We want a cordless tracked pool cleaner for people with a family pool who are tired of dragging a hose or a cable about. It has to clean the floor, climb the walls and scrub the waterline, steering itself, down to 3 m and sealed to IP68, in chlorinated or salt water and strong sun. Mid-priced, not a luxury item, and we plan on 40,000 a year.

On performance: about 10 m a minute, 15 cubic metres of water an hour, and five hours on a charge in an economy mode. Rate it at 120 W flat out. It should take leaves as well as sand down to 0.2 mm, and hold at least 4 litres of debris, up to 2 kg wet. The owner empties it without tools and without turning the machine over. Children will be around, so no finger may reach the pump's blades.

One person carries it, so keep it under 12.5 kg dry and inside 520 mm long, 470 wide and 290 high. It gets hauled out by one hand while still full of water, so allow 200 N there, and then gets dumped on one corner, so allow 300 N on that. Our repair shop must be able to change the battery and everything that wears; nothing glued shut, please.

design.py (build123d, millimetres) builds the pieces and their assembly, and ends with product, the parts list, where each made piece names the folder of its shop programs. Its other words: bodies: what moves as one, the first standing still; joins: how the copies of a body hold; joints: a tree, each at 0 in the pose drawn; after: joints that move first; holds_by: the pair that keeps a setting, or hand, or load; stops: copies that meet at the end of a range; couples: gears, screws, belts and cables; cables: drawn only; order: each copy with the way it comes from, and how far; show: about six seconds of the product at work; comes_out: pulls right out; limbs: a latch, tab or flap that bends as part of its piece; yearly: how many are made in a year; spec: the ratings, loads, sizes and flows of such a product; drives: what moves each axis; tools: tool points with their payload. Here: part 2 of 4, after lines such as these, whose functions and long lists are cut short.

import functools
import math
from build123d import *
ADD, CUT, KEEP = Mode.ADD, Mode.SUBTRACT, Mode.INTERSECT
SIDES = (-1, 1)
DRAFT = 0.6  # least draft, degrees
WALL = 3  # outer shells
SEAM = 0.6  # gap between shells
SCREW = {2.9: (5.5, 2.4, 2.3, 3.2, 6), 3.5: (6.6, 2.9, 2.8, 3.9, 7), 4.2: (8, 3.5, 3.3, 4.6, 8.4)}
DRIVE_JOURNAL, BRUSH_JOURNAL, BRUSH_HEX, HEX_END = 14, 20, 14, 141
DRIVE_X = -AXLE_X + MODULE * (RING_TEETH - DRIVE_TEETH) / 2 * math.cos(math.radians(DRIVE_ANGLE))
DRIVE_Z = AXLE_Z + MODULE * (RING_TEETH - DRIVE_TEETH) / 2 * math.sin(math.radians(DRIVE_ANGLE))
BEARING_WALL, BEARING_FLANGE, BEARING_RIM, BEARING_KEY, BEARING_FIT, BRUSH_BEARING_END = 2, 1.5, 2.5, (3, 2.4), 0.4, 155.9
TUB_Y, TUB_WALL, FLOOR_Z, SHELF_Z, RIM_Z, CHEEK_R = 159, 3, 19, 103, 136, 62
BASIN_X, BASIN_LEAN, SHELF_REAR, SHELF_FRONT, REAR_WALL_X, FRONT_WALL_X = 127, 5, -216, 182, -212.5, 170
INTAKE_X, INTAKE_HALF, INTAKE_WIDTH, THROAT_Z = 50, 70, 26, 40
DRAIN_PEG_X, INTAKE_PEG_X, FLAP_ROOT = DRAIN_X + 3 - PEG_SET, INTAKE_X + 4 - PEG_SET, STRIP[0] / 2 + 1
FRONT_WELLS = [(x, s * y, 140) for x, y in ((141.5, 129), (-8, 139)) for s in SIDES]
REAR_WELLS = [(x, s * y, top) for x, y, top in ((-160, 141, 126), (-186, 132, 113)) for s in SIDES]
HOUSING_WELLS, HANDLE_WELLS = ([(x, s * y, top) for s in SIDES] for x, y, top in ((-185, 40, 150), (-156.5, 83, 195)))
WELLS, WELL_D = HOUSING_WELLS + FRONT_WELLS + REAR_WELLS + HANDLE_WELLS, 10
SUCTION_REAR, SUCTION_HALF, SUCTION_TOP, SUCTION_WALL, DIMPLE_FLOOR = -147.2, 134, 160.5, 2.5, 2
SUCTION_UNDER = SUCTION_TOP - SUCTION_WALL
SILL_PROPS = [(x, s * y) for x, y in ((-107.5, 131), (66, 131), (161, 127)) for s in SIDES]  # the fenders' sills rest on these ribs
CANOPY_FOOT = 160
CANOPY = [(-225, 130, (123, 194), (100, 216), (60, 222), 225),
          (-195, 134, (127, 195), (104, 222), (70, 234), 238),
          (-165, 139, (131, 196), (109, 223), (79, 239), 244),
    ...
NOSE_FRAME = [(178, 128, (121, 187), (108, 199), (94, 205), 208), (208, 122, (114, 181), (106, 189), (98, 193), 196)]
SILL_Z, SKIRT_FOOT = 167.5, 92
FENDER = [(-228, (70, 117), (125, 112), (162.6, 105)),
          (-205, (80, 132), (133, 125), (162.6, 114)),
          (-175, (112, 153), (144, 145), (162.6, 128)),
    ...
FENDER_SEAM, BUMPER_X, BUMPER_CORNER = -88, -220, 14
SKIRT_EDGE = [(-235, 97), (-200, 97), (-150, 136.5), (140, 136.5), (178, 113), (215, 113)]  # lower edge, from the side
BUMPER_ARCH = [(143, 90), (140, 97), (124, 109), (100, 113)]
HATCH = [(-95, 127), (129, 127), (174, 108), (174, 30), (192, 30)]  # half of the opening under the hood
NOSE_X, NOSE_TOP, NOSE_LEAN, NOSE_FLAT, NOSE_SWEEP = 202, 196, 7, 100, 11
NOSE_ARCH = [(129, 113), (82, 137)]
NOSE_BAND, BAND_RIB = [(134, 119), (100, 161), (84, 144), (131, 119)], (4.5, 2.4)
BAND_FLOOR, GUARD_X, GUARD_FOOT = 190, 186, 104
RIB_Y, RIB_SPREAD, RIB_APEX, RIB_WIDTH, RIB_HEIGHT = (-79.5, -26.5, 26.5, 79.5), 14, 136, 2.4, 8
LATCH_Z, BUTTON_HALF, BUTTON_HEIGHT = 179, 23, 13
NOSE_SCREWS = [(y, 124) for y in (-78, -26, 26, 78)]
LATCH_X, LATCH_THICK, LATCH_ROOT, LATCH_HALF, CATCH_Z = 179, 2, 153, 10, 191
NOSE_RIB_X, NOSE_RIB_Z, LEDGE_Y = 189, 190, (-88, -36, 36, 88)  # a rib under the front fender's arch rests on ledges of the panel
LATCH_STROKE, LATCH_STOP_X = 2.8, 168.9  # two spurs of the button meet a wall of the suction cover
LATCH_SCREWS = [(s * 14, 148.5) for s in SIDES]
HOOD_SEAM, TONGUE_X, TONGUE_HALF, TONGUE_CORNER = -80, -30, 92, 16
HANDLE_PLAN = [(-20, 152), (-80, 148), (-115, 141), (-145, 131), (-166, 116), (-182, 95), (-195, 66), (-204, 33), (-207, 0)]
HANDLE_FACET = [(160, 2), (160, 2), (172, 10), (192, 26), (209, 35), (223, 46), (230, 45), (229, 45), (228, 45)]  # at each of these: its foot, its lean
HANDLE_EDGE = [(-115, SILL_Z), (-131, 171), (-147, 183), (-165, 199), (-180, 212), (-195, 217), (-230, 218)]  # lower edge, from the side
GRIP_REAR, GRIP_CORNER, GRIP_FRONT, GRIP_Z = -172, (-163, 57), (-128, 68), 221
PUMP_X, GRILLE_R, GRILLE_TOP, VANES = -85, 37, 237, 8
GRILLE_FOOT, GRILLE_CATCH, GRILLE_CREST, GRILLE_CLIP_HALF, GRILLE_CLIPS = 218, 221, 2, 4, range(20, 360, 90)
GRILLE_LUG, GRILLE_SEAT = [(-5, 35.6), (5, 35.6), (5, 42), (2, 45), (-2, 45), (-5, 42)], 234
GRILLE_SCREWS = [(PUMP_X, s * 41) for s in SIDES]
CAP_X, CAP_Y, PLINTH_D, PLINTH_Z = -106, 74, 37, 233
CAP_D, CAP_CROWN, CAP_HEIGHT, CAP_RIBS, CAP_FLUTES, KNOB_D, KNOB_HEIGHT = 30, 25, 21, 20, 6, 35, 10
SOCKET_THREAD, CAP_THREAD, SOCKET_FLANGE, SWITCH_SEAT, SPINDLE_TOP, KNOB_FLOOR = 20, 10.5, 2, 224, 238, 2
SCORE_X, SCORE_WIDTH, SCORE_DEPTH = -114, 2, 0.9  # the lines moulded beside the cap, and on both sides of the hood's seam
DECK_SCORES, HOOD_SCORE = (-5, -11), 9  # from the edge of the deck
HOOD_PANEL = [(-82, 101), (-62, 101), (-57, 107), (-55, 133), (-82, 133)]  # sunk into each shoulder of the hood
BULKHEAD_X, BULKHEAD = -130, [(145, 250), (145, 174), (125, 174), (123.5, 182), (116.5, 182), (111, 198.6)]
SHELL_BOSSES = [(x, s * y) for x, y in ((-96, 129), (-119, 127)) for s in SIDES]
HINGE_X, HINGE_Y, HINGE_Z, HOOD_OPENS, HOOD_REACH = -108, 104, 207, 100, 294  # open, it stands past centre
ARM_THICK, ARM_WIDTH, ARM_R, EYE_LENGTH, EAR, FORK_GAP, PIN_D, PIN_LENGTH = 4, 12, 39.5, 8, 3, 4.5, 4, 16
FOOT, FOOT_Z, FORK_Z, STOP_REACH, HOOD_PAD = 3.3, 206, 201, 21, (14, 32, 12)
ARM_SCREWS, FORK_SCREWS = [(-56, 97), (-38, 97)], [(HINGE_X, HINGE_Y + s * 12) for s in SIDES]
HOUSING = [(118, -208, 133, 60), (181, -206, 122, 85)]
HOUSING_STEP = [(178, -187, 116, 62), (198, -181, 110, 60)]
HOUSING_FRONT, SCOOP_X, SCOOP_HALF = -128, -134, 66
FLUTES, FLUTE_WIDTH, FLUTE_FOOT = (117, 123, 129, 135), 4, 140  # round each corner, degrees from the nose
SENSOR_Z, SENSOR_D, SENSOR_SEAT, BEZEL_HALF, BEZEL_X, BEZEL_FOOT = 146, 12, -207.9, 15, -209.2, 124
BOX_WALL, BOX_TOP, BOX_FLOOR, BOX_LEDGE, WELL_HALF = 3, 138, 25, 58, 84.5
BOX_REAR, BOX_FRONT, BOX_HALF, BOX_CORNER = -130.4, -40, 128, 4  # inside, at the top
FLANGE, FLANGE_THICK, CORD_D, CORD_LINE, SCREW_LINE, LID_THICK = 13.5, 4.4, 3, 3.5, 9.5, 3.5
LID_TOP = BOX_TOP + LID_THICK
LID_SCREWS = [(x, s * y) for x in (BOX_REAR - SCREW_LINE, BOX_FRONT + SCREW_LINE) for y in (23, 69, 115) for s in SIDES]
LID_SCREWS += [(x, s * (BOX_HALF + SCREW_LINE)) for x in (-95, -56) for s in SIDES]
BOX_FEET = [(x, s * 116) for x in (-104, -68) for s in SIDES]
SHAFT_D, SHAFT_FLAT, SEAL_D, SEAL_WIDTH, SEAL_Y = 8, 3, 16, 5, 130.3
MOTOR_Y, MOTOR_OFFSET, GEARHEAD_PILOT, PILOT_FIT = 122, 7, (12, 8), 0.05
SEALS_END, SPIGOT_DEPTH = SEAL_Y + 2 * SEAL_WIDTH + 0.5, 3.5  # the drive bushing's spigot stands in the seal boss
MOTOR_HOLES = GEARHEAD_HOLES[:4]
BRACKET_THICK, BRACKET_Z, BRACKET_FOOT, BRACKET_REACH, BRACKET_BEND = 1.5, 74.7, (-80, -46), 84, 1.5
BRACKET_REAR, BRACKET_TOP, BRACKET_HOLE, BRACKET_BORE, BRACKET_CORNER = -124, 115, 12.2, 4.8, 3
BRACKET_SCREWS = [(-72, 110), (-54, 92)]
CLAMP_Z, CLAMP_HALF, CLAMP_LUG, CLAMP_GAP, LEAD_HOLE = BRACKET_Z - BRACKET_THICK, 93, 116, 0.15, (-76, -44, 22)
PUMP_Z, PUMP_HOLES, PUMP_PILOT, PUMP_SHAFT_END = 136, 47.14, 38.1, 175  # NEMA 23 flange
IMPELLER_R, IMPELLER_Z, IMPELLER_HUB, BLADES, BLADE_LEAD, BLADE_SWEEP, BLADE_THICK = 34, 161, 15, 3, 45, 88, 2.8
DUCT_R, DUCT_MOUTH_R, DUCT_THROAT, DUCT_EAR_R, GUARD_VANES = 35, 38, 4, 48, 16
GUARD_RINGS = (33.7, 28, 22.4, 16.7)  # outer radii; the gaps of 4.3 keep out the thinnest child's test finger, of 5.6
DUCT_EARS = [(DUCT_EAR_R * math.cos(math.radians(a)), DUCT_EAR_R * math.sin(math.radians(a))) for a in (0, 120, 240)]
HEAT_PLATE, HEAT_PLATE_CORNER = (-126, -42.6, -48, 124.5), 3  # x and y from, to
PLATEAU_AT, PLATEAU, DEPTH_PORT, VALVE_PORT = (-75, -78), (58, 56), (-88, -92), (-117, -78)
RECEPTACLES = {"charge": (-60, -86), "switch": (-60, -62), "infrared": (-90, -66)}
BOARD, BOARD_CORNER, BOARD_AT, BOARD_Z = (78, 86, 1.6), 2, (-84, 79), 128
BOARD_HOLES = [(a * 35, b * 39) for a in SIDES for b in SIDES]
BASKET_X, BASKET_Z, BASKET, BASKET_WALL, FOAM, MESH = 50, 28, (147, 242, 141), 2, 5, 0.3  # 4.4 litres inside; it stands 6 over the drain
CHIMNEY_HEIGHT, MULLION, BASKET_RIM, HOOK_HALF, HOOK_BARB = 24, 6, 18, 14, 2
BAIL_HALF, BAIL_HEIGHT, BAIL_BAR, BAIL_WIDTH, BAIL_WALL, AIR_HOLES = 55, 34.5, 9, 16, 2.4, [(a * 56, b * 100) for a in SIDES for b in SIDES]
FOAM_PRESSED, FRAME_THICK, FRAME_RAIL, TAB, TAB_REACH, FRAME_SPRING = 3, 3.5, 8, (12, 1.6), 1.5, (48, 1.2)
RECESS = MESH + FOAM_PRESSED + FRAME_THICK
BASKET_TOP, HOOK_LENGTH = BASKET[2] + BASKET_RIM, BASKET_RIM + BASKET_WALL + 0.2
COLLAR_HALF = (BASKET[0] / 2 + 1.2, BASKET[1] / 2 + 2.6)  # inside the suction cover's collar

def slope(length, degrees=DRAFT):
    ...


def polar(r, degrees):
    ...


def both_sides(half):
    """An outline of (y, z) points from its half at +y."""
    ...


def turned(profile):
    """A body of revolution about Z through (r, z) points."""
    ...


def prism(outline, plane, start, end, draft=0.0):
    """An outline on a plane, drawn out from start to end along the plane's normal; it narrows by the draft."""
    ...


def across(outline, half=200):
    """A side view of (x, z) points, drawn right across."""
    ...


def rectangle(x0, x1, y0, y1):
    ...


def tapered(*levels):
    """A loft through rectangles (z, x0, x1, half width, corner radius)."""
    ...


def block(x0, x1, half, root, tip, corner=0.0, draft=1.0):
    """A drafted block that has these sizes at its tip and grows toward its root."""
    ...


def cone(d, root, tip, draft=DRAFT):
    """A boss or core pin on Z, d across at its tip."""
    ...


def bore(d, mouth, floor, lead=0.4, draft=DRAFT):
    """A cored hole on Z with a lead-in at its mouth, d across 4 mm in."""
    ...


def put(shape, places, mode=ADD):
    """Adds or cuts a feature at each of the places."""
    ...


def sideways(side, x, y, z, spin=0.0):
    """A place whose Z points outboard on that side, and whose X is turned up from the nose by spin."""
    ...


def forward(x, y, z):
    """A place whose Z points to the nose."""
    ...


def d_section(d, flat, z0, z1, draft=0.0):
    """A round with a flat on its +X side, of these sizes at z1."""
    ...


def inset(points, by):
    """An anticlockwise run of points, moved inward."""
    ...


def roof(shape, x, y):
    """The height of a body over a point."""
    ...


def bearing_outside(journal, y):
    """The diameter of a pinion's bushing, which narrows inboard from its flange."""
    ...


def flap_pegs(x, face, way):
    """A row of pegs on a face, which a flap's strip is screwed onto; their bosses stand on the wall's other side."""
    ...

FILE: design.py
def make_suction_cover():
    """Lies on the tub's rim. The pump draws through its guarded hole, and the basket's lid shuts its collar."""
    front, foot, lean = FRONT_WALL_X - 0.2, TUB_Y - 0.2, slope(SUCTION_TOP - RIM_Z, 1)
    (a, b), wall, collar_top = COLLAR_HALF, SUCTION_WALL, BASKET_Z + BASKET_TOP - 0.2
    skin = tapered((RIM_Z, SUCTION_REAR, front, foot, 3), (SUCTION_TOP, SUCTION_REAR + lean, front - lean, SUCTION_HALF, 3))
    room = tapered((RIM_Z, SUCTION_REAR + wall, front - wall, foot - 3.5, 0),
                   (SUCTION_UNDER, SUCTION_REAR + wall + lean, front - wall - lean, SUCTION_HALF - 1, 0))
    with BuildPart() as cover:
        add(skin - room)
        for x, y, top in FRONT_WELLS:  # dimples, clamped between the wells and the front fender's bosses
            add(Pos(x, y) * cone(WELL_D + 4, SUCTION_TOP, top, 1) & skin)
            put(cone(WELL_D, SUCTION_TOP, top + DIMPLE_FLOOR, 1) + cone(SCREW[4.2][3], top, SUCTION_TOP, 0), [(x, y)], CUT)
        for y in (65, 100):  # ribs
            put(block(SUCTION_REAR + wall, BASKET_X - a - 1, 0.7, SUCTION_UNDER, SUCTION_UNDER - 6), [(0, y)])
        put(block(-6, 6, 0.9, SUCTION_TOP, SILL_Z - WALL), SILL_PROPS)
        stop_top = LATCH_Z + BUTTON_HEIGHT / 2
        add(block(LATCH_STOP_X - 2, LATCH_STOP_X, BUTTON_HALF + 5, SUCTION_TOP, stop_top, draft=DRAFT))  # the latch's stop, with two gussets
        gusset = across([(LATCH_STOP_X - 24, SUCTION_TOP), (LATCH_STOP_X - 1, SUCTION_TOP), (LATCH_STOP_X - 1, stop_top - 1),
                         (LATCH_STOP_X - 3, stop_top - 1)], 2)
        put(gusset & block(0, FRONT_WALL_X, 0.7, SUCTION_TOP, stop_top, draft=DRAFT), [(0, s * BUTTON_HALF) for s in SIDES])
        put(block(-a - 2, a + 2, b + 2, SUCTION_TOP, collar_top, 2.5, DRAFT), [(BASKET_X, 0)])
        put(block(-a, a, b, collar_top, SUCTION_UNDER, 1, DRAFT), [(BASKET_X, 0)], CUT)
        with BuildSketch(Plane.XY.offset(SUCTION_UNDER)), Locations((PUMP_X, 0)):
            Circle(DUCT_MOUTH_R)
            for r in GUARD_RINGS:  # from the outside in
                Circle(r, mode=CUT)
                Circle(r - 1.4)
            Circle(IMPELLER_HUB / 2 + 3.5, mode=CUT)
            with PolarLocations(DUCT_MOUTH_R / 2, GUARD_VANES):
                Rectangle(DUCT_MOUTH_R + 2, 1.4, mode=CUT)
            Circle(IMPELLER_HUB / 2 + 1.5)
        extrude(amount=wall, mode=CUT)
        put(cone(SCREW[3.5][3], SUCTION_UNDER, SUCTION_TOP, 0), duct_posts(), CUT)
        add(plateau(3, SUCTION_TOP, SUCTION_UNDER), mode=CUT)
    return cover.part


# ---------------------------------------------------------------- skins

def crowned(rows, wall, ruled=False):
    """A loft through faceted sections with a crowned top, or the room that a wall leaves inside it."""
    sections = []
    for x, foot, *creases, crown in rows:
        side = inset([(foot, CANOPY_FOOT - wall), *creases, (0, 2 * crown - creases[-1][1])], wall)[:-1]
        points = [Vector(x, y, z) for y, z in [*side[::-1], *[(-y, z) for y, z in side]]]
        sections.append(Wire([*[Edge.make_line(a, b) for a, b in zip(points, points[1:])],
                              Edge.make_three_point_arc(points[-1], (x, 0, crown - wall), points[0])]))
    return Solid.make_loft(sections, ruled)


@functools.cache
def canopy(wall=0.0):
    return crowned(CANOPY, wall)


@functools.cache
def nose_frame(wall=0.0):
    return crowned(NOSE_FRAME, wall, True)


@functools.cache
def fender(wall=0.0):
    """Both fenders as one body, level on top where the hood and the top shell stand."""
    sections = []
    for x, top, shoulder, skirt in FENDER:
        side = inset([(skirt[0] + 0.7, SKIRT_FOOT - wall), skirt, shoulder, top, (0, top[1])], wall)[:-1]
        sections.append(Wire.make_polygon([(x, y, z) for y, z in both_sides(side)]))
    return Solid.make_loft(sections) & across(rectangle(-240, 240, 0, SILL_Z - wall))


def behind_nose(back=0.0):
    """All that lies behind the leaning face of the nose, which is swept back at the sides."""
    plan = lambda z: [(x - back - (NOSE_TOP - z) * math.tan(math.radians(NOSE_LEAN)), y, z) for y, x in
                      both_sides([(200, -300), (200, NOSE_X - slope(200 - NOSE_FLAT, NOSE_SWEEP)), (NOSE_FLAT, NOSE_X)])]
    return Solid.make_loft([Wire.make_polygon(plan(z)) for z in (80, 230)], True)


def hood_reach(more=0.0):
    """The hood's front edge is an arc about its hinge."""
    return Pos(HINGE_X, 0, HINGE_Z) * Rot(90, 0, 0) * cone(2 * (HOOD_REACH + more), -200, 200, 0)


def under_skirts(lift=0.0):
    return across([(x, z + lift) for x, z in SKIRT_EDGE] + [(SKIRT_EDGE[-1][0], 60), (SKIRT_EDGE[0][0], 60)])


def under_arch(arch, x0, x1, lift=0.0):
    return prism([(y, z + lift) for y, z in both_sides([(arch[0][0], 60), *arch])], Plane.YZ, x0, x1)


def bumper_plan(wall=0.0):
    return tapered((80, BUMPER_X + wall - 0.5, 100, 165 - wall, BUMPER_CORNER - wall), (180, BUMPER_X + wall + 1.3, 100, 163.9 - wall, BUMPER_CORNER - wall))


def housing_body(wall=0.0, levels=HOUSING):
    return tapered(*[(z - max(wall, 0), x + wall, wall - 30, half - wall, corner - wall) for z, x, half, corner in levels])


def shell_bosses(room, places, size):
    """Leaves bosses standing in a shell's room; places are (x, y, lower end)."""
    for x, y, end in places:
        put(cone(SCREW[size][4], roof(room, x, y) + 12, end), [(x, y)], CUT)


def boss_ends(places, size):
    """The lower ends of bosses, which stay square where they reach below a shell's slanted edge"""
    return [Pos(x, y) * cone(SCREW[size][4] + 1, end + 10, end) for x, y, end in places]


def shell_pilots(room, places, size):
    """Their pilot holes, cored up to the wall."""
    for x, y, end in places:
        put(bore(SCREW[size][2], end, min(roof(room, x + a, y + b) for a in (-1.2, 1.2) for b in (-1.2, 1.2)) - 0.2), [(x, y)], CUT)


# ---------------------------------------------------------------- outer shells

def make_front_fender():
    """Runs from the seam beside the handle to the nose, where it arches over the latch."""
    mounts = [(x, y, top + DIMPLE_FLOOR) for x, y, top in FRONT_WELLS]
    with BuildPart() as room:
        add(fender(WALL))
        shell_bosses(fender(WALL), mounts, 4.2)
        add(nose_frame(WALL))
        rib = both_sides([(126, 210), (126, SILL_Z - 2), (113, SILL_Z - 2), (105, NOSE_RIB_Z - 9), (95, NOSE_RIB_Z)])
        add(prism(rib, Plane.YZ, 180, 200) & block(NOSE_RIB_X - 0.7, NOSE_RIB_X + 0.7, 130, 210, SILL_Z - 2, draft=DRAFT), mode=CUT)
    with BuildPart() as shell:
        add(fender())
        add(nose_frame() - hood_reach(SEAM))
        add(room.part, mode=CUT)
        add(behind_nose(WALL), mode=KEEP)
        add(across(rectangle(NOSE_X - WALL + 0.1, 240, 180, 220)), mode=CUT)  # a flat for the gate
        add(across([(-240, 60), (FENDER_SEAM - 0.6, 60), (FENDER_SEAM + 0.8, 180), (-240, 180)]), mode=CUT)
        add(under_skirts(), mode=CUT)
        add(prism([*HATCH, *[(x, -y) for x, y in HATCH[::-1]]], Plane.XY, SILL_Z - WALL - 1, SILL_Z + 0.2), mode=CUT)
        shell_pilots(fender(WALL), mounts, 4.2)
    return shell.part


def housing_opening():
    return housing_body(-0.5) & across(rectangle(-240, HOUSING_FRONT + 1, 0, 200))


def make_rear_fender():
    """Bumper and sills round the end housing; the top shell is screwed onto it."""
    with BuildPart() as room:
        add(fender(WALL))
        add(bumper_plan(WALL), mode=KEEP)
        shell_bosses(fender(WALL), REAR_WELLS, 4.2)
        add(block(BUMPER_X + 5, BUMPER_X + 6.5, 140, 135, BUMPER_ARCH[-1][1], draft=DRAFT), mode=CUT)  # a rib behind the bumper
    with BuildPart() as shell:
        add(fender())
        add(bumper_plan(), mode=KEEP)
        add(room.part, mode=CUT)
        add(across([(240, 60), (FENDER_SEAM + 0.3, 60), (FENDER_SEAM - 1.1, 180), (240, 180)]), mode=CUT)
        add(under_skirts() - boss_ends(REAR_WELLS, 4.2), mode=CUT)
        add(under_arch(BUMPER_ARCH, -240, BUMPER_X + 6), mode=CUT)
        add(housing_opening(), mode=CUT)
        add(block(BEZEL_X - 0.7, -200, BEZEL_HALF + 0.5, 118, 140, draft=0), mode=CUT)
        add(block(HOUSING_FRONT, 0, 121, SILL_Z - WALL - 1, SILL_Z + 1, draft=0), mode=CUT)
        put(cone(SCREW[4.2][3], SILL_Z - WALL - 1, SILL_Z, 0), SHELL_BOSSES, CUT)
        shell_pilots(fender(WALL), REAR_WELLS, 4.2)
    return shell.part


def scoop(wall=0.0):
    """Room for the fingers under the handle."""
    return tapered((HOUSING[1][0] - wall, -240, SCOOP_X + wall, SCOOP_HALF + wall, 18 + wall),
                   (210, -240, SCOOP_X + 2 + wall, SCOOP_HALF + 4 + wall, 18 + wall))


def housing_room(wall):
    return housing_body(wall) + (housing_body(wall, [(170, *HOUSING_STEP[0][1:]), HOUSING_STEP[1]]) - scoop(wall))


def make_end_housing():
    """Dark end panel under the handle, fluted at its corners; it covers two floats, and holds the infrared sensor in an arched bezel."""
    with BuildPart() as room:
        add(housing_room(WALL))
        shell_bosses(housing_room(WALL), HOUSING_WELLS, 4.2)
    top, rear, half, corner = HOUSING[1]
    flute = block(corner - 2, corner + 25, FLUTE_WIDTH / 2, top + 0.5, FLUTE_FOOT)
    with BuildPart() as flutes:
        put(flute, [Pos(rear + corner, s * (half - corner)) * Rot(0, 0, s * turn) for s in SIDES for turn in FLUTES])
        put(housing_body(SCORE_DEPTH), [(0, 0, SCORE_DEPTH)], CUT)
    with BuildPart() as shell:
        add(housing_room(0))
        add(flutes.part, mode=CUT)
        with BuildSketch(Plane.YZ.offset(BEZEL_X)):
            with Locations((0, SENSOR_Z)):
                Circle(BEZEL_HALF - 1)
            Polygon((-BEZEL_HALF, BEZEL_FOOT), (BEZEL_HALF, BEZEL_FOOT), (BEZEL_HALF - 1, SENSOR_Z), (1 - BEZEL_HALF, SENSOR_Z), align=None)
        extrude(amount=3)
        add(room.part, mode=CUT)
        add(block(SENSOR_SEAT + WALL, -190, 9.5, HOUSING[0][0] - 1, SENSOR_Z + 10, draft=DRAFT), mode=CUT)  # seat of the sensor's nut
        add(across([(0, 100), (SUCTION_REAR - 1.3, 100), (SUCTION_REAR - 0.5, SUCTION_TOP + 0.6), (HOUSING_FRONT, SUCTION_TOP + 1),
                    (HOUSING_FRONT - 0.7, 210), (0, 210)]), mode=CUT)
        put(cone(SENSOR_D + 0.3, 0, 5, 0) + cone(17, -3, 0, 5), [forward(SENSOR_SEAT, 0, SENSOR_Z)], CUT)
        put(cone(SCREW[4.2][3], 0, WALL, 0), HANDLE_WELLS, CUT)
        shell_pilots(housing_room(WALL), HOUSING_WELLS, 4.2)
    return shell.part


@functools.cache
def handle_plan(wall=0.0):
    """The upright band that runs round the back of the handle, and the facet that bevels its upper edge."""
    outline, facet = [*HANDLE_PLAN, *[(x, -y) for x, y in HANDLE_PLAN[-2::-1]]], HANDLE_FACET + HANDLE_FACET[-2::-1]
    low, high, runs = 155, 250, []
    for k, (foot, lean) in enumerate(facet):
        foot -= slope(wall, lean / 2)
        inward = wall + slope(foot - low, 1.7)
        runs.append([Vector(*inset(outline, by)[k], z) for by, z in ((wall, low), (inward, foot), (inward + slope(high - foot, lean), high))])
    sections = [Wire([Edge.make_spline(list(points), parameters=list(range(len(points)))), Edge.make_line(points[-1], points[0])]) for points in zip(*runs)]
    return Solid.make_loft(sections, True)


def under_handle(lift=0.0):
    return across([(x, z + lift) for x, z in [(0, SILL_Z), *HANDLE_EDGE]] + [(HANDLE_EDGE[-1][0], 140), (0, 140)])


def grip_hole(wall=0.0):
    """The opening for the hand, drafted downward; with a wall, its collar."""
    with BuildPart() as hole:
        with BuildSketch(Plane.XY.offset(250)) as outline:
            with BuildLine():
                (a, b), (c, d) = GRIP_CORNER, GRIP_FRONT
                ThreePointArc((a - wall, b + wall), (GRIP_REAR - wall, 0), (a - wall, -b - wall))
                Polyline((a - wall, -b - wall), (c + wall, -d - wall), (c + wall, d + wall), (a - wall, b + wall))
            make_face()
            fillet(outline.vertices(), 5 + wall)
        extrude(amount=-56, taper=1.5)
    return hole.part


def under_collar(lift=0.0):
    step = HOUSING_STEP[1][0] + SEAM
    return across([(x, z + lift) for x, z in [(-190, 150), (-190, GRIP_Z), (-160, GRIP_Z), (-140, step), (-110, step), (-110, 150)]])


def tongue(more, draft):
    """The deck round the outlet reaches forward into the hood."""
    return block(-150, TONGUE_X + more, TONGUE_HALF + more, 205, 245, TONGUE_CORNER, draft)


def tongue_score(more):
    """The room of a line that runs beside the deck's edge."""
    return tongue(more, -DRAFT) - tongue(more - SCORE_WIDTH, DRAFT)


def before_shell():
    """All that lies in front of the top shell's edge."""
    return across([(HOOD_SEAM - 0.3, 150), (HOOD_SEAM - 1, HINGE_Z), (HOOD_SEAM - 4, 250), (220, 250), (220, 150)]) - tongue(0, DRAFT)


def make_top_shell():
    """Handle, outlet deck, and the plinths of cap and knob."""
    cap, knob = (CAP_X, -CAP_Y), (CAP_X, CAP_Y)
    mounts = [(x, y, SILL_Z) for x, y in SHELL_BOSSES] + [(x, y, top + WALL) for x, y, top in HANDLE_WELLS]
    forks = [(x, s * y, FORK_Z) for x, y in FORK_SCREWS for s in SIDES]
    with BuildPart() as room:
        add(canopy(WALL))
        add(handle_plan(WALL), mode=KEEP)
        add(grip_hole(WALL - 0.3) - under_collar(), mode=CUT)
        shell_bosses(canopy(WALL), mounts, 4.2)
        shell_bosses(canopy(WALL), forks, 3.5)
        shell_bosses(canopy(WALL), [(x, y, GRILLE_SEAT - 9) for x, y in GRILLE_SCREWS], 2.9)
        put(cone(PLINTH_D - 4, 250, PLINTH_Z - 3.8), [cap], CUT)
        put(cone(PLINTH_D - 8, 220, PLINTH_Z - 3.8), [cap])
        put(cone(PLINTH_D - 3, 250, SWITCH_SEAT - WALL), [knob], CUT)
        put(cone(2 * GRILLE_R + 4.8, 250, GRILLE_CATCH), [(PUMP_X, 0)], CUT)
        tooth = block(GRILLE_R + 0.2, GRILLE_R + 1.5, 1, GRILLE_CATCH, GRILLE_CATCH - 2.5)  # beside each barb, against the swirl
        put(tooth, [Pos(PUMP_X, 0) * Rot(0, 0, turn) * Pos(0, s * (GRILLE_CLIP_HALF + 1.5)) for turn in GRILLE_CLIPS for s in SIDES], CUT)
        for x0, x1, half, clear in ((-3, 3, 1.3, 0), (-1, 1, 17, 0.5), (-40, 0, 0.8, 2)):  # stops of the open hood, each with a rib across it and one behind it
            put(block(x0, x1, half, 240, HINGE_Z + ARM_WIDTH / 2 + clear), [(HINGE_X + STOP_REACH, s * HINGE_Y) for s in SIDES], CUT)
        add(prism(both_sides(BULKHEAD), Plane.YZ, BULKHEAD_X - 5, BULKHEAD_X + 5) & block(BULKHEAD_X - 0.6, BULKHEAD_X + 0.6, 150, 250, BULKHEAD[1][1],
                draft=DRAFT), mode=CUT)
        for y in (-42, -14, 14, 42):  # ribs in the handle
            put(block(-215, GRIP_REAR + 4, 0.7, 250, GRIP_Z + 1), [(0, y)], CUT)
    with BuildPart() as shell:
        add(canopy())
        add(handle_plan(), mode=KEEP)
        line = [(SCORE_X, CAP_Y + PLINTH_D / 2 + 3), (SCORE_X + 1, 114), (SCORE_X + 5, 131)]
        scores = prism([*line, *[(x + SCORE_WIDTH, y) for x, y in line[::-1]]], Plane.XY, 240, 190, DRAFT)
        scores += mirror(scores, Plane.XZ, mode=Mode.PRIVATE)
        scores += [tongue_score(more) & across(rectangle(-62, 0, 200, 250)) for more in DECK_SCORES]
        add(scores - canopy(SCORE_DEPTH), mode=CUT)
        put(cone(PLINTH_D, PLINTH_Z - 8, PLINTH_Z, 12), [cap, knob])
        put(cone(PLINTH_D, 250, PLINTH_Z, 20), [cap, knob], CUT)
        add(room.part, mode=CUT)
        add(before_shell(), mode=CUT)
        add(under_handle() - grip_hole(WALL + 1) - boss_ends(mounts, 4.2), mode=CUT)
        add(grip_hole(), mode=CUT)
        put(cone(2 * GRILLE_R + 0.5, 245, GRILLE_CATCH), [(PUMP_X, 0)], CUT)
        put(prism(grown(GRILLE_LUG, 0.4), Plane.XY, 245, GRILLE_SEAT, DRAFT), [Pos(PUMP_X, 0) * Rot(0, 0, turn) for turn in (0, 180)], CUT)
        put(bore(SCREW[2.9][2], GRILLE_SEAT, GRILLE_SEAT - 7.5), GRILLE_SCREWS, CUT)
        put(d_section(SOCKET_THREAD + 0.3, SOCKET_THREAD / 2 - 0.7, 220, 240), [cap], CUT)
        put(cone(PLINTH_D - 8.6, PLINTH_Z + 1, SWITCH_SEAT) + d_section(12.3, 5.6, 215, 230), [knob], CUT)
        shell_pilots(canopy(WALL), mounts, 4.2)
        shell_pilots(canopy(WALL), forks, 3.5)
    return shell.part


def make_hood():
    """Faceted lid over the basket, with bosses for the hinge arms and a tab for the latch."""
    arms = [(x, s * y, FOOT_Z) for x, y in ARM_SCREWS for s in SIDES]
    with BuildPart() as room:
        add(canopy(WALL))
        shell_bosses(canopy(WALL), arms, 3.5)
        add(block(LATCH_X + 0.6, LATCH_X + 2.7, LATCH_HALF + 4, 215, CATCH_Z - 3.5), mode=CUT)
        for x in (62, 125):  # ribs
            add(block(x - 0.7, x + 0.7, 88, 245, roof(canopy(WALL), x, 0) - 9), mode=CUT)
        (x0, y), (x1, _) = ARM_SCREWS  # a web ties each pair of bosses to the crown, against the open hood's stop
        web = across([(x0, FOOT_Z + 1), (x1 + 8, FOOT_Z + 1), (55, 226), (55, 245), (x0, 245)], 2) & block(x0, 55, 0.9, 245, FOOT_Z + 1, draft=DRAFT)
        put(web, [(0, s * y) for s in SIDES], CUT)
    sunk = prism(HOOD_PANEL, Plane.XY, 240, 190, DRAFT)
    sunk += [mirror(sunk, Plane.XZ, mode=Mode.PRIVATE), tongue_score(HOOD_SCORE) & block(-50, 0, TONGUE_HALF - 8, 250, 200)]
    with BuildPart() as hood:
        add(canopy())
        add(sunk - canopy(SCORE_DEPTH), mode=CUT)
        add(room.part, mode=CUT)
        add(hood_reach(), mode=KEEP)
        add(across([(-240, 140), (220, 140), (220, SILL_Z), (HOOD_SEAM + 0.3, SILL_Z), (HOOD_SEAM + 1.2, 250), (-240, 250)]), mode=CUT)
        add(tongue(2.2, -DRAFT), mode=CUT)
        add(block(LATCH_X, LATCH_X + 4, LATCH_HALF + 0.4, CATCH_Z, CATCH_Z + 6.5, draft=0), mode=CUT)
        shell_pilots(canopy(WALL), arms, 3.5)
    return hood.part


def nose_x(z):
    return NOSE_X - slope(NOSE_TOP - z, NOSE_LEAN)


def grown(outline, by):
    """A closed outline, anticlockwise, made larger all round."""
    return inset([outline[-1], *outline, outline[0]], -by)[1:-1]


def nose_outlines():
    """The arch over the guard, the sunk band and the latch's window, seen from ahead."""
    low, high = LATCH_Z - BUTTON_HEIGHT / 2 - 0.5, LATCH_Z + BUTTON_HEIGHT / 2 + 2
    return (both_sides([(NOSE_ARCH[0][0] + 19.6, GUARD_FOOT - 1), *NOSE_ARCH[1:]]), both_sides(NOSE_BAND[:2]) + both_sides(NOSE_BAND[:1:-1])[::-1],
            [(-BUTTON_HALF - 4, low), (BUTTON_HALF + 4, low), (BUTTON_HALF + 0.6, high), (-BUTTON_HALF - 0.6, high)])


def nose_recesses():
    arch, band, window = nose_outlines()
    return [prism(arch, Plane.YZ, NOSE_X, GUARD_X, 1), prism(band, Plane.YZ, BAND_FLOOR, NOSE_X, -1) - across(rectangle(150, 220, 100, 124)),
            prism(grown(window, 0.2), Plane.YZ, NOSE_X + 1, NOSE_X - 10, 1)]


def make_nose_panel():
    """Shuts the front fender: latch window, a sunk band with a rib along it, and under the arch a guard with four V ribs."""
    arch, band, window = nose_outlines()
    with BuildPart() as panel:
        add(fender() + nose_frame())
        add(behind_nose() - behind_nose(WALL - 0.3), mode=KEEP)
        add(under_skirts(), mode=CUT)
        for s in SIDES:  # clears the tub's cheeks
            add(prism(rectangle(s * (TUB_Y - 4.2), s * 170, 100, RIM_Z - 3), Plane.YZ, 170, NOSE_X), mode=CUT)
        backing = prism(grown(arch, 2.4), Plane.YZ, NOSE_X, GUARD_X - 2.5, 1) + prism(grown(band, 2.6), Plane.YZ, NOSE_X, BAND_FLOOR - 2.5,
                1) + prism(grown(window, 2.4), Plane.YZ, NOSE_X, NOSE_X - 10, 1)
        add(backing & behind_nose(1) & across(rectangle(150, 220, GUARD_FOOT, 200), NOSE_ARCH[0][0] + 4))
        for recess in nose_recesses():
            add(recess, mode=CUT)
        edge = both_sides(NOSE_BAND[:2])
        add(prism([*inset(edge, BAND_RIB[0]), *inset(edge, sum(BAND_RIB))[::-1]], Plane.YZ, BAND_FLOOR - 1, NOSE_X, 1) & behind_nose(1.5))
        for y in RIB_Y:
            apex = RIB_APEX + 1.5
            vee = [(y - RIB_SPREAD, GUARD_FOOT + 1), (y - RIB_SPREAD + RIB_WIDTH, GUARD_FOOT + 1), (y, apex - 6),
                   (y + RIB_SPREAD - RIB_WIDTH, GUARD_FOOT + 1), (y + RIB_SPREAD, GUARD_FOOT + 1), (y + 0.6, apex), (y - 0.6, apex)]
            add(prism(vee, Plane.YZ, GUARD_X - 1, GUARD_X + RIB_HEIGHT, 1))
        put(block(-0.9, 0.9, 5, nose_x(NOSE_RIB_Z) - 2, NOSE_RIB_X - 1), [forward(0, y, NOSE_RIB_Z - 5.1) for y in LEDGE_Y])
        for places, size, end, root in ((NOSE_SCREWS, 3.5, FRONT_WALL_X, GUARD_X - 2.5), (LATCH_SCREWS, 2.9, LATCH_X, BAND_FLOOR - 2.5)):
            seats = [forward(0, y, z) for y, z in places]
            put(cone(SCREW[size][4], root + 0.5, end), seats)
            put(bore(SCREW[size][2], end, root + 0.3), seats, CUT)
    return panel.part


def make_latch():
    """Leaf spring behind the nose: the button bends it back, and its barb leaves the hood's tab."""
    back, low, high = LATCH_X - LATCH_THICK, LATCH_Z - BUTTON_HEIGHT / 2, LATCH_Z + BUTTON_HEIGHT / 2
    button = [(-BUTTON_HALF - 3, low), (BUTTON_HALF + 3, low), (BUTTON_HALF, high), (-BUTTON_HALF, high)]
    with BuildPart() as latch:
        add(prism(both_sides([(19, LATCH_ROOT - 9), (19, LATCH_ROOT), (LATCH_HALF, LATCH_ROOT), (LATCH_HALF, CATCH_Z + 5.5)]), Plane.YZ, back, LATCH_X))
        add(prism(button, Plane.YZ, back, nose_x(LATCH_Z) - 2, 1))
        add(prism(grown(button, -2), Plane.YZ, back, nose_x(LATCH_Z) - 4, 1), mode=CUT)
        put(block(3 - BUTTON_HALF, BUTTON_HALF - 3, 0.8, nose_x(LATCH_Z) - 3, nose_x(LATCH_Z) - 0.8, 0.7), [forward(0, 0, high - 2.5)])  # grip bar
        put(block(-0.7, 0.7, 4, back, LATCH_STOP_X + LATCH_STROKE), [forward(0, s * (BUTTON_HALF + 0.4), LATCH_Z) * Rot(0, 0, s * 13) for s in SIDES])
        add(across([(LATCH_X, CATCH_Z + 0.2), (LATCH_X + 2.4, CATCH_Z + 0.2), (LATCH_X + 2.4, CATCH_Z + 1), (LATCH_X, CATCH_Z + 5.5)], LATCH_HALF))
        put(cone(SCREW[2.9][3], back, LATCH_X, 0), [forward(0, y, z) for y, z in LATCH_SCREWS], CUT)
    return latch.part


def foot_holes(side):
    return [Location((x - HINGE_X, FOOT_Z - HINGE_Z, side * (HINGE_Y - y)), (90, 0, 0)) * cone(SCREW[3.5][3], -1, FOOT + 1, 0) for x, y in ARM_SCREWS]


def hinge_arm():
    """Swan neck about the pin: X toward the nose, Y up, and the foot on the -Z side."""
    top, toe, half = FOOT_Z - HINGE_Z, ARM_SCREWS[-1][0] - HINGE_X + 6, ARM_THICK / 2
    with BuildPart() as arm:
        with BuildSketch():
            Circle(ARM_R + ARM_WIDTH / 2)
            Circle(ARM_R - ARM_WIDTH / 2, mode=CUT)
            Polygon((0, 0), polar(90, -HOOD_OPENS), (90, top), (20, top), align=None, mode=KEEP)
            with Locations(polar(ARM_R / 2, -HOOD_OPENS)):
                SlotCenterToCenter(ARM_R, ARM_WIDTH, -HOOD_OPENS)
            Polygon((ARM_R, top - 19), (toe, top - 6), (toe, top), (ARM_R, top), align=None)
        extrude(amount=half, both=True)
        add(cone(ARM_WIDTH - 3, -EYE_LENGTH / 2, EYE_LENGTH / 2, 0))
        add(prism(rectangle(ARM_R + 6.5, toe, top - FOOT - 0.05, top + 1), Plane.XY, -half, ARM_SCREWS[0][1] - HINGE_Y - 4.5, DRAFT))
        add(prism(rectangle(ARM_R, toe + 1, top, top + 2), Plane.XY, half, -20), mode=CUT)
        add(cone(PIN_D + 0.2, -EYE_LENGTH / 2, EYE_LENGTH / 2, 0), mode=CUT)
        add(foot_holes(-1), mode=CUT)
    return arm.part


def make_right_hinge_arm():
    return hinge_arm()


def make_left_hinge_arm():
    with BuildPart() as arm:
        add(mirror(hinge_arm(), Plane.XY, mode=Mode.PRIVATE))
    return arm.part


def fork_bores():
    return [sideways(s, 0, 0, 0) * bore(PIN_D + 0.2, FORK_GAP + EAR + 0.2, FORK_GAP - 0.4, 0.6, 0) for s in SIDES]


def make_hinge_fork():
    """Carries the pin under the top shell; the bosses of its two screws shut the pin in. The origin is the middle of the pin."""
    base = FORK_Z - HINGE_Z
    with BuildPart() as fork:
        add(block(-12.5, 5.5, FORK_SCREWS[1][1] - HINGE_Y + 4.5, base - FOOT, base, 2))
        add(block(-8.5, 8, FORK_GAP, base, base - FOOT, draft=0), mode=CUT)
        put(block(-5, 5, EAR / 2 - 0.15, base, 5, 0.8, DRAFT), [(0, s * (FORK_GAP + EAR / 2)) for s in SIDES])
        add(fork_bores(), mode=CUT)
        put(cone(SCREW[3.5][3], base - FOOT, base, 0), [(x - HINGE_X, y - HINGE_Y) for x, y in FORK_SCREWS], CUT)
    return fork.part

def grille_slits():
    slit = block(DUCT_R - 0.7, GRILLE_R + 0.7, 0.7, 0, GRILLE_TOP - GRILLE_FOOT - 3, draft=DRAFT)
    return [Rot(0, 0, turn) * Pos(0, s * (GRILLE_CLIP_HALF + 0.9)) * slit for turn in GRILLE_CLIPS for s in SIDES]


def make_outlet_grille():
    """Two rings and a hub, joined by swept vanes that take the swirl out of the jet. With its two screws out, a hook under a ring pulls it out,
    for the impeller."""
    height, deep, catch = GRILLE_TOP - GRILLE_FOOT, GRILLE_TOP - GRILLE_FOOT - 8, GRILLE_CREST
    barb = turned([(GRILLE_R - 0.5, 0), (GRILLE_R + 0.1, 0), (GRILLE_R + 0.85, catch - 0.4), (GRILLE_R + 0.85, catch), (GRILLE_R + 0.05, catch + 1.15),
                   (GRILLE_R - 0.5, catch + 1.15)])  # its return face of 35 degrees lets go at about 45 N
    with BuildPart() as grille:
        add(turned([(DUCT_R + 0.2, 0), (GRILLE_R + 0.1, 0), (GRILLE_R + 0.1, catch), (GRILLE_R - 0.1, height - 0.5), (GRILLE_R - 0.6, height),
                    (DUCT_R - 1.2, height), (DUCT_R - 1.2, height - 2), (DUCT_R - 0.2, height - 3)]))
        put(barb & block(0, GRILLE_R + 2, GRILLE_CLIP_HALF - 0.2, catch + 1.15, 0, draft=0), [Rot(0, 0, turn) for turn in GRILLE_CLIPS])
        add(grille_slits(), mode=CUT)
        lug, screw_holes = GRILLE_SEAT - GRILLE_FOOT, [(x - PUMP_X, y) for x, y in GRILLE_SCREWS]
        put(block(-5.4, 5.4, 2, -1, lug, draft=DRAFT), [(0, s * 38.7) for s in SIDES], CUT)  # flats under the lugs, so that the mould can draw
        put(prism(GRILLE_LUG, Plane.XY, lug, height, DRAFT), PolarLocations(0, 2).locations)
        put(cone(SCREW[2.9][3], lug, height, 0), screw_holes, CUT)
        add(turned([(20.9, deep), (22.1, deep), (22.4, height), (20.6, height)]))
        add(turned([(6.6, deep), (8.6, deep), (8.8, height), (0, height + 0.8), (0, height - 1.6), (6.3, height - 2.2)]))
        path = [polar(r, a) for r, a in ((7.6, 0), (14, 16), (21.5, 28), (28.5, 36), (DUCT_R + 0.8, 42))]
        put(prism([*inset(path, -1), *inset(path, 1)[::-1]], Plane.XY, height, deep, 1.5), PolarLocations(0, VANES).locations)
    return grille.part


def make_charging_cap():
    """Screw cap, M20 x 1.5: a ribbed skirt under a fluted crown with two notches and a pip."""
    skirt, crown, waist = CAP_D / 2 - 1.1, CAP_CROWN / 2, CAP_THREAD + 1
    with BuildPart() as cap:
        add(turned([(SOCKET_THREAD / 2 + 0.6, 0), (skirt, 0), (skirt - 0.3, waist), (crown, waist + 1), (crown - 0.3, CAP_HEIGHT - 0.8),
                    (crown - 1.1, CAP_HEIGHT), (2.4, CAP_HEIGHT),
                    (2, CAP_HEIGHT + 2), (0, CAP_HEIGHT + 2), (0, CAP_HEIGHT - 2.2), (7.6, CAP_HEIGHT - 3), (9.1, CAP_HEIGHT - 4.4), (9.25, CAP_THREAD + 0.8),
                    (SOCKET_THREAD / 2, CAP_THREAD + 0.4), (SOCKET_THREAD / 2, 0.6)]))
        put(block(skirt - 1.5, CAP_D / 2 - 0.3, 1.1, 0, waist - 0.5, 0.8, 1.5), PolarLocations(0, CAP_RIBS).locations)
        put(cone(7, CAP_HEIGHT, waist + 1.2, 1.5), PolarLocations(crown + 2.3, CAP_FLUTES).locations, CUT)
        put(block(4, CAP_D, 1.4, CAP_HEIGHT, CAP_HEIGHT - 1, draft=20), PolarLocations(0, 2, 120).locations, CUT)
    return cap.part


def make_switch_knob():
    """Low dome with a grip bar; a sunk screw holds its hub on the switch's D-spindle."""
    r, hub, dome = KNOB_D / 2, SPINDLE_TOP - PLINTH_Z - 0.5, KNOB_HEIGHT - 3
    with BuildPart() as knob:
        add(turned([(r - 2, 0), (r, 0), (r - 0.2, 3), (r - 2.5, 6), (r - 8, KNOB_HEIGHT - 1.6), (0, KNOB_HEIGHT - 0.8), (0, dome),
                    (r - 8.5, KNOB_HEIGHT - 3.8), (r - 3.8, 4.2), (r - 2.2, 2.4)]))
        add(across([(-r + 3, 5), (r - 3, 5), (r - 7, KNOB_HEIGHT - 0.6), (7 - r, KNOB_HEIGHT - 0.6)], 4) & block(-r, r, 1.4, 5, KNOB_HEIGHT,
                draft=12) - cone(KNOB_D, 0, KNOB_HEIGHT - 3.5, 0))
        add(cone(10, dome + 0.5, -3.5))
        add(d_section(6.15, 1.6, -3.5, hub, DRAFT), mode=CUT)
        add(cone(3.4, hub, KNOB_HEIGHT, 0) + cone(6.2, KNOB_HEIGHT, hub + KNOB_FLOOR), mode=CUT)
    return knob.part


# ---------------------------------------------------------------- dry box and pump

def box_level(z, out=0.0, half=None):
    """The inside of the dry box at a height, made larger by out; its rear wall leans like the tub's."""
    down = BOX_TOP - z
    return z, BOX_REAR + slope(down, BASIN_LEAN) - out, BOX_FRONT - slope(down, 1) + out, (half or BOX_HALF - slope(down, 1)) + out, BOX_CORNER + out


def box_ring(out, z0, z1, draft=0.0):
    """The outline of the box's mouth, made larger by out."""
    return block(BOX_REAR - out, BOX_FRONT + out, BOX_HALF + out, z0, z1, BOX_CORNER + out, draft)


def shaft_bore():
    """One core forms the seats of the gearhead's pilot, of the two seals and of the drive bushing, so that they lie in line."""
    mouth = SEALS_END + SPIGOT_DEPTH
    spigot = cone(bearing_outside(DRIVE_JOURNAL, SEALS_END) + BEARING_FIT, mouth, SEALS_END) + cone(DRIVE_JOURNAL + 2 * BEARING_WALL - 0.4, mouth, mouth - 0.8, 35)
    return spigot + bore(SEAL_D, SEALS_END, SEAL_Y, 0.5) + cone(GEARHEAD_PILOT[0] + PILOT_FIT, BOX_HALF - 3, SEAL_Y, 0)


def make_dry_box():
    """Flanged box: the battery lies in its well, the gearmotors stand over its ledges."""
    under = BOX_TOP - FLANGE_THICK
    shafts = [sideways(s, DRIVE_X, 0, DRIVE_Z) for s in SIDES]
    with BuildPart() as box:
        add(tapered(box_level(BOX_LEDGE - BOX_WALL, BOX_WALL), box_level(BOX_TOP, BOX_WALL)))
        add(tapered(box_level(BOX_FLOOR - BOX_WALL, BOX_WALL, WELL_HALF), box_level(BOX_LEDGE, BOX_WALL, WELL_HALF + 0.5)))
        add(box_ring(FLANGE, BOX_TOP, under, 1))
        put(cone(SCREW[3.5][4], under, under - 12), LID_SCREWS)
        put(cone(SCREW[4.2][4], BOX_LEDGE - BOX_WALL, FLOOR_Z + TUB_WALL), BOX_FEET)
        put(cone(SEAL_D + 6, BOX_HALF - 0.5, SEALS_END + SPIGOT_DEPTH), shafts)
        for ys, foot in (((-46, 0, 46), BOX_FLOOR), ((-92, 92), BOX_LEDGE)):  # ribs against the water's pressure
            put(block(BOX_FRONT - 1, BOX_FRONT + FLANGE - 4, 0.6, under, foot, draft=DRAFT), [(0, y) for y in ys])
        add(tapered(box_level(BOX_LEDGE), box_level(BOX_TOP)), mode=CUT)
        add(tapered(box_level(BOX_FLOOR, 0, WELL_HALF), box_level(BOX_LEDGE, 0, WELL_HALF + 0.5)), mode=CUT)
        posts = [(x, s * y) for x, y in BRACKET_SCREWS for s in SIDES]
        put(cone(SCREW[4.2][4], BOX_LEDGE, CLAMP_Z), posts)
        put(bore(SCREW[4.2][2], CLAMP_Z, BOX_LEDGE), posts, CUT)
        put(bore(SCREW[4.2][2], FLOOR_Z + TUB_WALL, BOX_LEDGE - BOX_WALL), BOX_FEET, CUT)
        put(bore(SCREW[3.5][2], BOX_TOP, under - 10), LID_SCREWS, CUT)
        depth = 0.8 * CORD_D
        add(box_ring(CORD_LINE + 1.9, BOX_TOP, BOX_TOP - depth) - box_ring(CORD_LINE - 1.9, BOX_TOP, BOX_TOP - depth), mode=CUT)
        put(shaft_bore(), shafts, CUT)
    return box.part


def clamp_outline():
    """(x, y, corner radius), anticlockwise."""
    _, rear, front, *_ = box_level(CLAMP_Z, -CLAMP_GAP)
    half = [(front, CLAMP_LUG, 3), (BRACKET_FOOT[0], CLAMP_LUG, 3), (BRACKET_FOOT[0], CLAMP_HALF, 2), (rear, CLAMP_HALF, 3)]
    return [*half, *[(x, -y, r) for x, y, r in half[::-1]]]


def clamp_holes():
    return [LEAD_HOLE, *[(x, s * y, BRACKET_BORE) for x, y in BRACKET_SCREWS for s in SIDES]]


def make_battery_clamp():
    """Lies under the brackets' feet and holds the battery down on two pads. It also props the box's long walls at half height, so that they stay off the pack."""
    with BuildPart() as plate:
        with BuildSketch() as outline:
            Polygon(*[p[:2] for p in clamp_outline()], align=None)
            for x, y, radius in clamp_outline():
                fillet(outline.vertices().sort_by_distance((x, y, 0))[0], radius)
            for x, y, d in clamp_holes():
                with Locations((x, y)):
                    Circle(d / 2, mode=CUT)
        extrude(amount=BRACKET_THICK)
    return plate.part


def board_holes():
    return [(BOARD_AT[0] + x, BOARD_AT[1] + y) for x, y in BOARD_HOLES]


def pump_holes():
    return [(PUMP_X + a * PUMP_HOLES / 2, b * PUMP_HOLES / 2) for a in SIDES for b in SIDES]


def duct_posts():
    return [(PUMP_X + x, y) for x, y in DUCT_EARS]


def plateau(smaller, root, tip):
    a, b = (size / 2 - smaller for size in PLATEAU)
    return Pos(*PLATEAU_AT) * block(-a, a, b, root, tip, 7 - smaller)


def make_box_lid():
    """Carries the pump motor and the board below, the seal tower and the duct's posts above; their screw holes are blind."""
    seals = LID_TOP + 2 * SEAL_WIDTH + 0.5
    with BuildPart() as lid:
        add(box_ring(FLANGE, BOX_TOP, LID_TOP))
        add(box_ring(CORD_LINE + 1, LID_TOP, LID_TOP + 6, 1) - box_ring(CORD_LINE - 0.8, LID_TOP, LID_TOP + 6, -1))  # stiffens it over the seal
        add(box_ring(-0.4, BOX_TOP, BOX_TOP - 2.5) - box_ring(-2.2, BOX_TOP, BOX_TOP - 2.5))  # locates it
        for y in (47, 100):
            put(block(BOX_REAR - CORD_LINE, BOX_FRONT + CORD_LINE, 0.8, LID_TOP, LID_TOP + 5), [(0, y)])
        add(plateau(0, LID_TOP, SUCTION_UNDER))
        add(plateau(BOX_WALL, BOX_TOP, SUCTION_UNDER - BOX_WALL), mode=CUT)
        put(cone(SEAL_D + 5, LID_TOP, seals), [(PUMP_X, 0)])
        put(cone(PUMP_PILOT + 4, BOX_TOP, PUMP_Z + 0.2, 0) - cone(PUMP_PILOT + 0.2, BOX_TOP, PUMP_Z, 0), [(PUMP_X, 0)])  # NEMA 23 pilot
        put(cone(SCREW[4.2][4], BOX_TOP, LID_TOP + 10), pump_holes())
        put(cone(SCREW[2.9][4], BOX_TOP, BOARD_Z), board_holes())
        put(cone(SCREW[3.5][4], LID_TOP, SUCTION_UNDER), duct_posts())
        put(bore(SEAL_D, seals, LID_TOP, 0.5) + cone(SHAFT_D + 1, BOX_TOP, LID_TOP, 0), [(PUMP_X, 0)], CUT)
        put(bore(SCREW[4.2][2], BOX_TOP, LID_TOP + 8), pump_holes(), CUT)
        put(bore(SCREW[2.9][2], BOARD_Z, BOX_TOP), board_holes(), CUT)
        put(bore(SCREW[3.5][2], SUCTION_UNDER, LID_TOP), duct_posts(), CUT)
        put(cone(SCREW[3.5][3], BOX_TOP, LID_TOP, 0), LID_SCREWS, CUT)
        put(cone(8.3, BOX_TOP, SUCTION_UNDER, 0), RECEPTACLES.values(), CUT)
        put(cone(10.3, BOX_TOP, SUCTION_UNDER, 0), [DEPTH_PORT, VALVE_PORT], CUT)
    return lid.part


def heat_plate_holes():
    return [(PUMP_X, 0, PUMP_PILOT + 4.4), *[(x, y, SCREW[4.2][3]) for x, y in pump_holes()], *[(x, y, SCREW[2.9][4] + 0.6) for x, y in board_holes()]]


def make_heat_plate():
    """Spreads the pump motor's 17 W of loss over the lid, which the water cools: the motor stays under 60 C."""
    with BuildPart() as plate:
        with BuildSketch() as outline:
            Polygon(*rectangle(*HEAT_PLATE), align=None)
            fillet(outline.vertices(), HEAT_PLATE_CORNER)
            for x, y, d in heat_plate_holes():
                with Locations((x, y)):
                    Circle(d / 2, mode=CUT)
        extrude(amount=BOX_TOP - PUMP_Z)
    return plate.part


def bracket_plate():
    """Outline of the upright of the motor bracket as (x, z, corner radius), from the bend round to the bend."""
    (a, b), start = BRACKET_FOOT, BRACKET_Z + BRACKET_THICK + BRACKET_BEND
    return [(b, start, 0), (b, start + 10, 4), (a, BRACKET_TOP, 4), (BRACKET_REAR, BRACKET_TOP, 8), (BRACKET_REAR, BRACKET_Z - 1, 8),
            (a - 3, BRACKET_Z - 1, 1), (a - 3, start + 2, 1), (a, start + 2, 1), (a, start, 0)]


def bracket_holes():
    return [(DRIVE_X, DRIVE_Z, BRACKET_HOLE), *[(DRIVE_X + x, DRIVE_Z + z, 3.4) for x, z in MOTOR_HOLES]]


def motor_bracket():
    """The right-hand one, in place: the gearmotor is screwed to its upright, which takes its torque; the box's wall centres it."""
    (a, b), r = BRACKET_FOOT, BRACKET_BEND
    with BuildPart() as bracket:
        with BuildSketch(Plane.XZ.offset(MOTOR_Y)) as plate:
            Polygon(*[p[:2] for p in bracket_plate()], align=None)
            for x, z, radius in bracket_plate():
                if radius:
                    fillet(plate.vertices().sort_by_distance((x, z, 0))[0], radius)
            for x, z, d in bracket_holes():
                with Locations((x, z)):
                    Circle(d / 2, mode=CUT)
        extrude(amount=BRACKET_THICK)
        with BuildSketch(Plane.YZ.offset(a)):
            with Locations((r - MOTOR_Y, BRACKET_Z + BRACKET_THICK + r)):
                Circle(r + BRACKET_THICK)
                Circle(r, mode=CUT)
                Rectangle(10, 10, align=(Align.MAX, Align.MAX), mode=KEEP)
        extrude(amount=b - a)
        with BuildSketch(Plane.XY.offset(BRACKET_Z)) as foot:
            Polygon(*rectangle(a, b, r - MOTOR_Y, -BRACKET_REACH), align=None)
            fillet(foot.vertices().group_by(Axis.Y)[-1], BRACKET_CORNER)
            with Locations(*[(x, -y) for x, y in BRACKET_SCREWS]):
                Circle(BRACKET_BORE / 2, mode=CUT)
        extrude(amount=BRACKET_THICK)
    return bracket.part


def make_right_motor_bracket():
    return motor_bracket()


def make_left_motor_bracket():
    with BuildPart() as bracket:
        add(mirror(motor_bracket(), Plane.XZ, mode=Mode.PRIVATE))
    return bracket.part


def blade_sweep(reach, top, bottom=None):
    """A helical blade, or all that lies under one down to bottom."""
    sections = []
    for k in range(7):
        turn = k * BLADE_SWEEP / 6
        z = 2 + (BLADE_SWEEP - turn) * BLADE_LEAD / 360
        low = z if bottom is None else bottom
        sections.append(Wire.make_polygon([(*polar(r, turn), h) for r, h in ((5.5, low), (reach, low), (reach, z + top), (5.5, z + top))]))
    return Solid.make_loft(sections)


def make_impeller():
    """Three-bladed axial propeller, turning anticlockwise from above. At 3,000 rpm it sweeps 28 cubic metres an hour, 15 after slip."""
    floor = PUMP_SHAFT_END - IMPELLER_Z
    with BuildPart() as impeller:
        add(cone(IMPELLER_HUB - 0.4, 0, floor + 6.5))
        put(blade_sweep(IMPELLER_R, BLADE_THICK), PolarLocations(0, BLADES).locations)
        add(d_section(SHAFT_D + 0.02, SHAFT_FLAT + 0.01, 0, floor, DRAFT), mode=CUT)
        add(turned([(0, 0), (SHAFT_D / 2 + 0.6, 0), (0, SHAFT_D / 2 + 0.6)]), mode=CUT)
        add(cone(4.4, floor, floor + 3, 0) + cone(9, floor + 7, floor + 2.5), mode=CUT)
    return impeller.part


def make_pump_duct():
    """Bell mouth and tube round the impeller."""
    height = GRILLE_FOOT - 0.4 - SUCTION_TOP
    with BuildPart() as duct:
        with BuildSketch(Plane.XZ):
            with BuildLine():
                RadiusArc((DUCT_MOUTH_R, 0), (DUCT_R - 0.5, DUCT_THROAT), 5)
                Polyline((DUCT_R - 0.5, DUCT_THROAT), (DUCT_R + 0.05, height), (DUCT_R + 2, height), (DUCT_R + 2.6, DUCT_THROAT + 1),
                         (DUCT_MOUTH_R + 2, 2.6), (DUCT_MOUTH_R + 2.1, 0), (DUCT_MOUTH_R, 0))
            make_face()
        revolve(axis=Axis.Z)
        put(block(DUCT_MOUTH_R + 1.5, DUCT_EAR_R + 4.5, 5, 0, 2.6, 2), PolarLocations(0, len(DUCT_EARS)).locations)
        put(cone(SCREW[3.5][3], 0, 3, 0), DUCT_EARS, CUT)
    return duct.part


def make_main_board():
    with BuildPart() as board:
        with BuildSketch():
            RectangleRounded(*BOARD[:2], BOARD_CORNER)
            with Locations(*BOARD_HOLES):
                Circle(1.6, mode=CUT)
        extrude(amount=BOARD[2])
    return board.part


# ---------------------------------------------------------------- filter

def basket_faces():
    """The four sides as (turn, distance from the middle, half the width of the recess)."""
    a, b = BASKET[0] / 2 - RECESS, BASKET[1] / 2 - RECESS
    return [(0, a, b - BASKET_WALL), (90, b, a - BASKET_WALL), (180, a, b - BASKET_WALL), (270, b, a - BASKET_WALL)]


def on_basket(turn, out):
    """A place in the middle of a side: Z points outward, Y up."""
    return Rot(0, 0, turn) * forward(out, 0, BASKET[2] / 2)


def chimney(wall, root=0, tip=CHIMNEY_HEIGHT - BASKET_WALL, draft=1.0):
    half = INTAKE_WIDTH / 2 + 3.1 + wall
    return block(-half, half, INTAKE_HALF + 3.1 + wall, root, tip + wall, 5 + wall, draft)


def windows(half):
    """Two rows of windows in one side: their places, width and height."""
    count = round(half / 29)
    wide, high = (2 * half - MULLION) / count, (BASKET[2] - 2 * BASKET_WALL - MULLION) / 2
    return [((k - (count - 1) / 2) * wide, row * high / 2) for k in range(count) for row in SIDES], wide - MULLION, high - MULLION


def basket_windows(turn, out, half):
    places, wide, high = windows(half)
    window = block(-wide / 2, wide / 2, high / 2, 0, -3.8, 3)
    return [on_basket(turn, out) * Pos(*place) * window for place in places]


def make_basket():
    """Cage with a recess in each side for mesh, foam and frame, and a chimney that fits over the tub's throat."""
    a, b, height = BASKET[0] / 2, BASKET[1] / 2, BASKET[2]
    inner = RECESS + 1.7 + slope(BASKET_TOP, 0.55)
    with BuildPart() as basket:
        add(block(-a, a, b, 0, height, draft=0))
        add(block(RECESS - a, a - RECESS, b - RECESS, height, BASKET_TOP))
        put(block(-RECESS, RECESS, RECESS, BASKET_WALL, height - BASKET_WALL, draft=0), [(p * a, q * b) for p in SIDES for q in SIDES], CUT)
        add(block(inner - a, a - inner, b - inner, BASKET_TOP, BASKET_WALL, 1, 0.55), mode=CUT)
        slot = block(-TAB[0] / 2 - 0.3, TAB[0] / 2 + 0.3, height / 2, MESH + FOAM_PRESSED - 0.2, MESH + FOAM_PRESSED + TAB[1] + 0.1, draft=0)
        for turn, out, half in basket_faces():
            put(block(-half + 0.1, half - 0.1, height / 2 - BASKET_WALL - 0.1, RECESS, 0), [on_basket(turn, out)], CUT)
            add(basket_windows(turn, out, half), mode=CUT)
            put(slot, [on_basket(turn, out) * Pos(s * half / 2, 0) for s in SIDES], CUT)  # through both flanges, for the frame's tabs
        add(chimney(BASKET_WALL))
        add(chimney(0) + chimney(0, 0, 2.5, 35), mode=CUT)  # with a lead-in
        add(block(-INTAKE_WIDTH / 2 + 3, INTAKE_WIDTH / 2 + 2, INTAKE_HALF, CHIMNEY_HEIGHT - 3, CHIMNEY_HEIGHT, 3, 0), mode=CUT)
        flap_pegs(INTAKE_PEG_X - BASKET_X, CHIMNEY_HEIGHT, 1)
    return basket.part


def frame_sizes(side):
    """Half its width and half its height."""
    return basket_faces()[side][2] - 0.4, BASKET[2] / 2 - BASKET_WALL - 0.25


def filter_frame(side):
    """Presses a foam panel onto the basket's bars; Y is up, Z outward. Two tabs hook into the upper flange, and two barbs on springs
    snap into the lower one, where the thumbs press them back."""
    half, (a, b), (length, thick) = basket_faces()[side][2], frame_sizes(side), FRAME_SPRING
    places, wide, high = windows(half)
    opening = block(-wide / 2, wide / 2, (high - FRAME_RAIL + MULLION) / 2, FRAME_THICK, 0, 3)
    clips = [(s * half / 2, 0) for s in SIDES]
    with BuildPart() as frame:
        add(prism(rectangle(-a, a, -b, b), Plane.XY, 0, FRAME_THICK, 1))
        put(opening, [(x, y - math.copysign((FRAME_RAIL - MULLION) / 2, y)) for x, y in places], CUT)
        put(block(-length / 2, length / 2, 1, FRAME_THICK, 0, 0.9), [(x, thick + 1 - b) for x, _ in clips], CUT)
        put(prism(rectangle(-TAB[0] / 2, TAB[0] / 2, b - 1, b + TAB_REACH), Plane.XY, 0, TAB[1]), clips)
        barb = [(0.5 - b, 0), (-b, 0), (-b - TAB_REACH, TAB[1] - 0.3), (-b - TAB_REACH, TAB[1]), (0.5 - b, TAB[1])]
        put(prism(barb, Plane.YZ, -TAB[0] / 2, TAB[0] / 2), clips)
        add(prism(rectangle(-HOOK_HALF - 1, HOOK_HALF + 1, b - 5, b + 1), Plane.XY, FRAME_THICK, FRAME_THICK - HOOK_BARB - 0.3), mode=CUT)  # for the lid's hook
    return frame.part


def make_long_frame():
    return filter_frame(0)


def make_short_frame():
    return filter_frame(1)


def bail_arch(inward, start, end, draft):
    """The outline of the lid's bail, made smaller and drawn out along X."""
    with BuildPart() as arch:
        with BuildSketch(Plane.YZ.offset(start)):
            RectangleRounded(2 * (BAIL_HALF - inward), 2 * (BAIL_HEIGHT - inward), BAIL_BAR + 5 - inward)
        extrude(amount=end - start, taper=draft)
    return arch.part
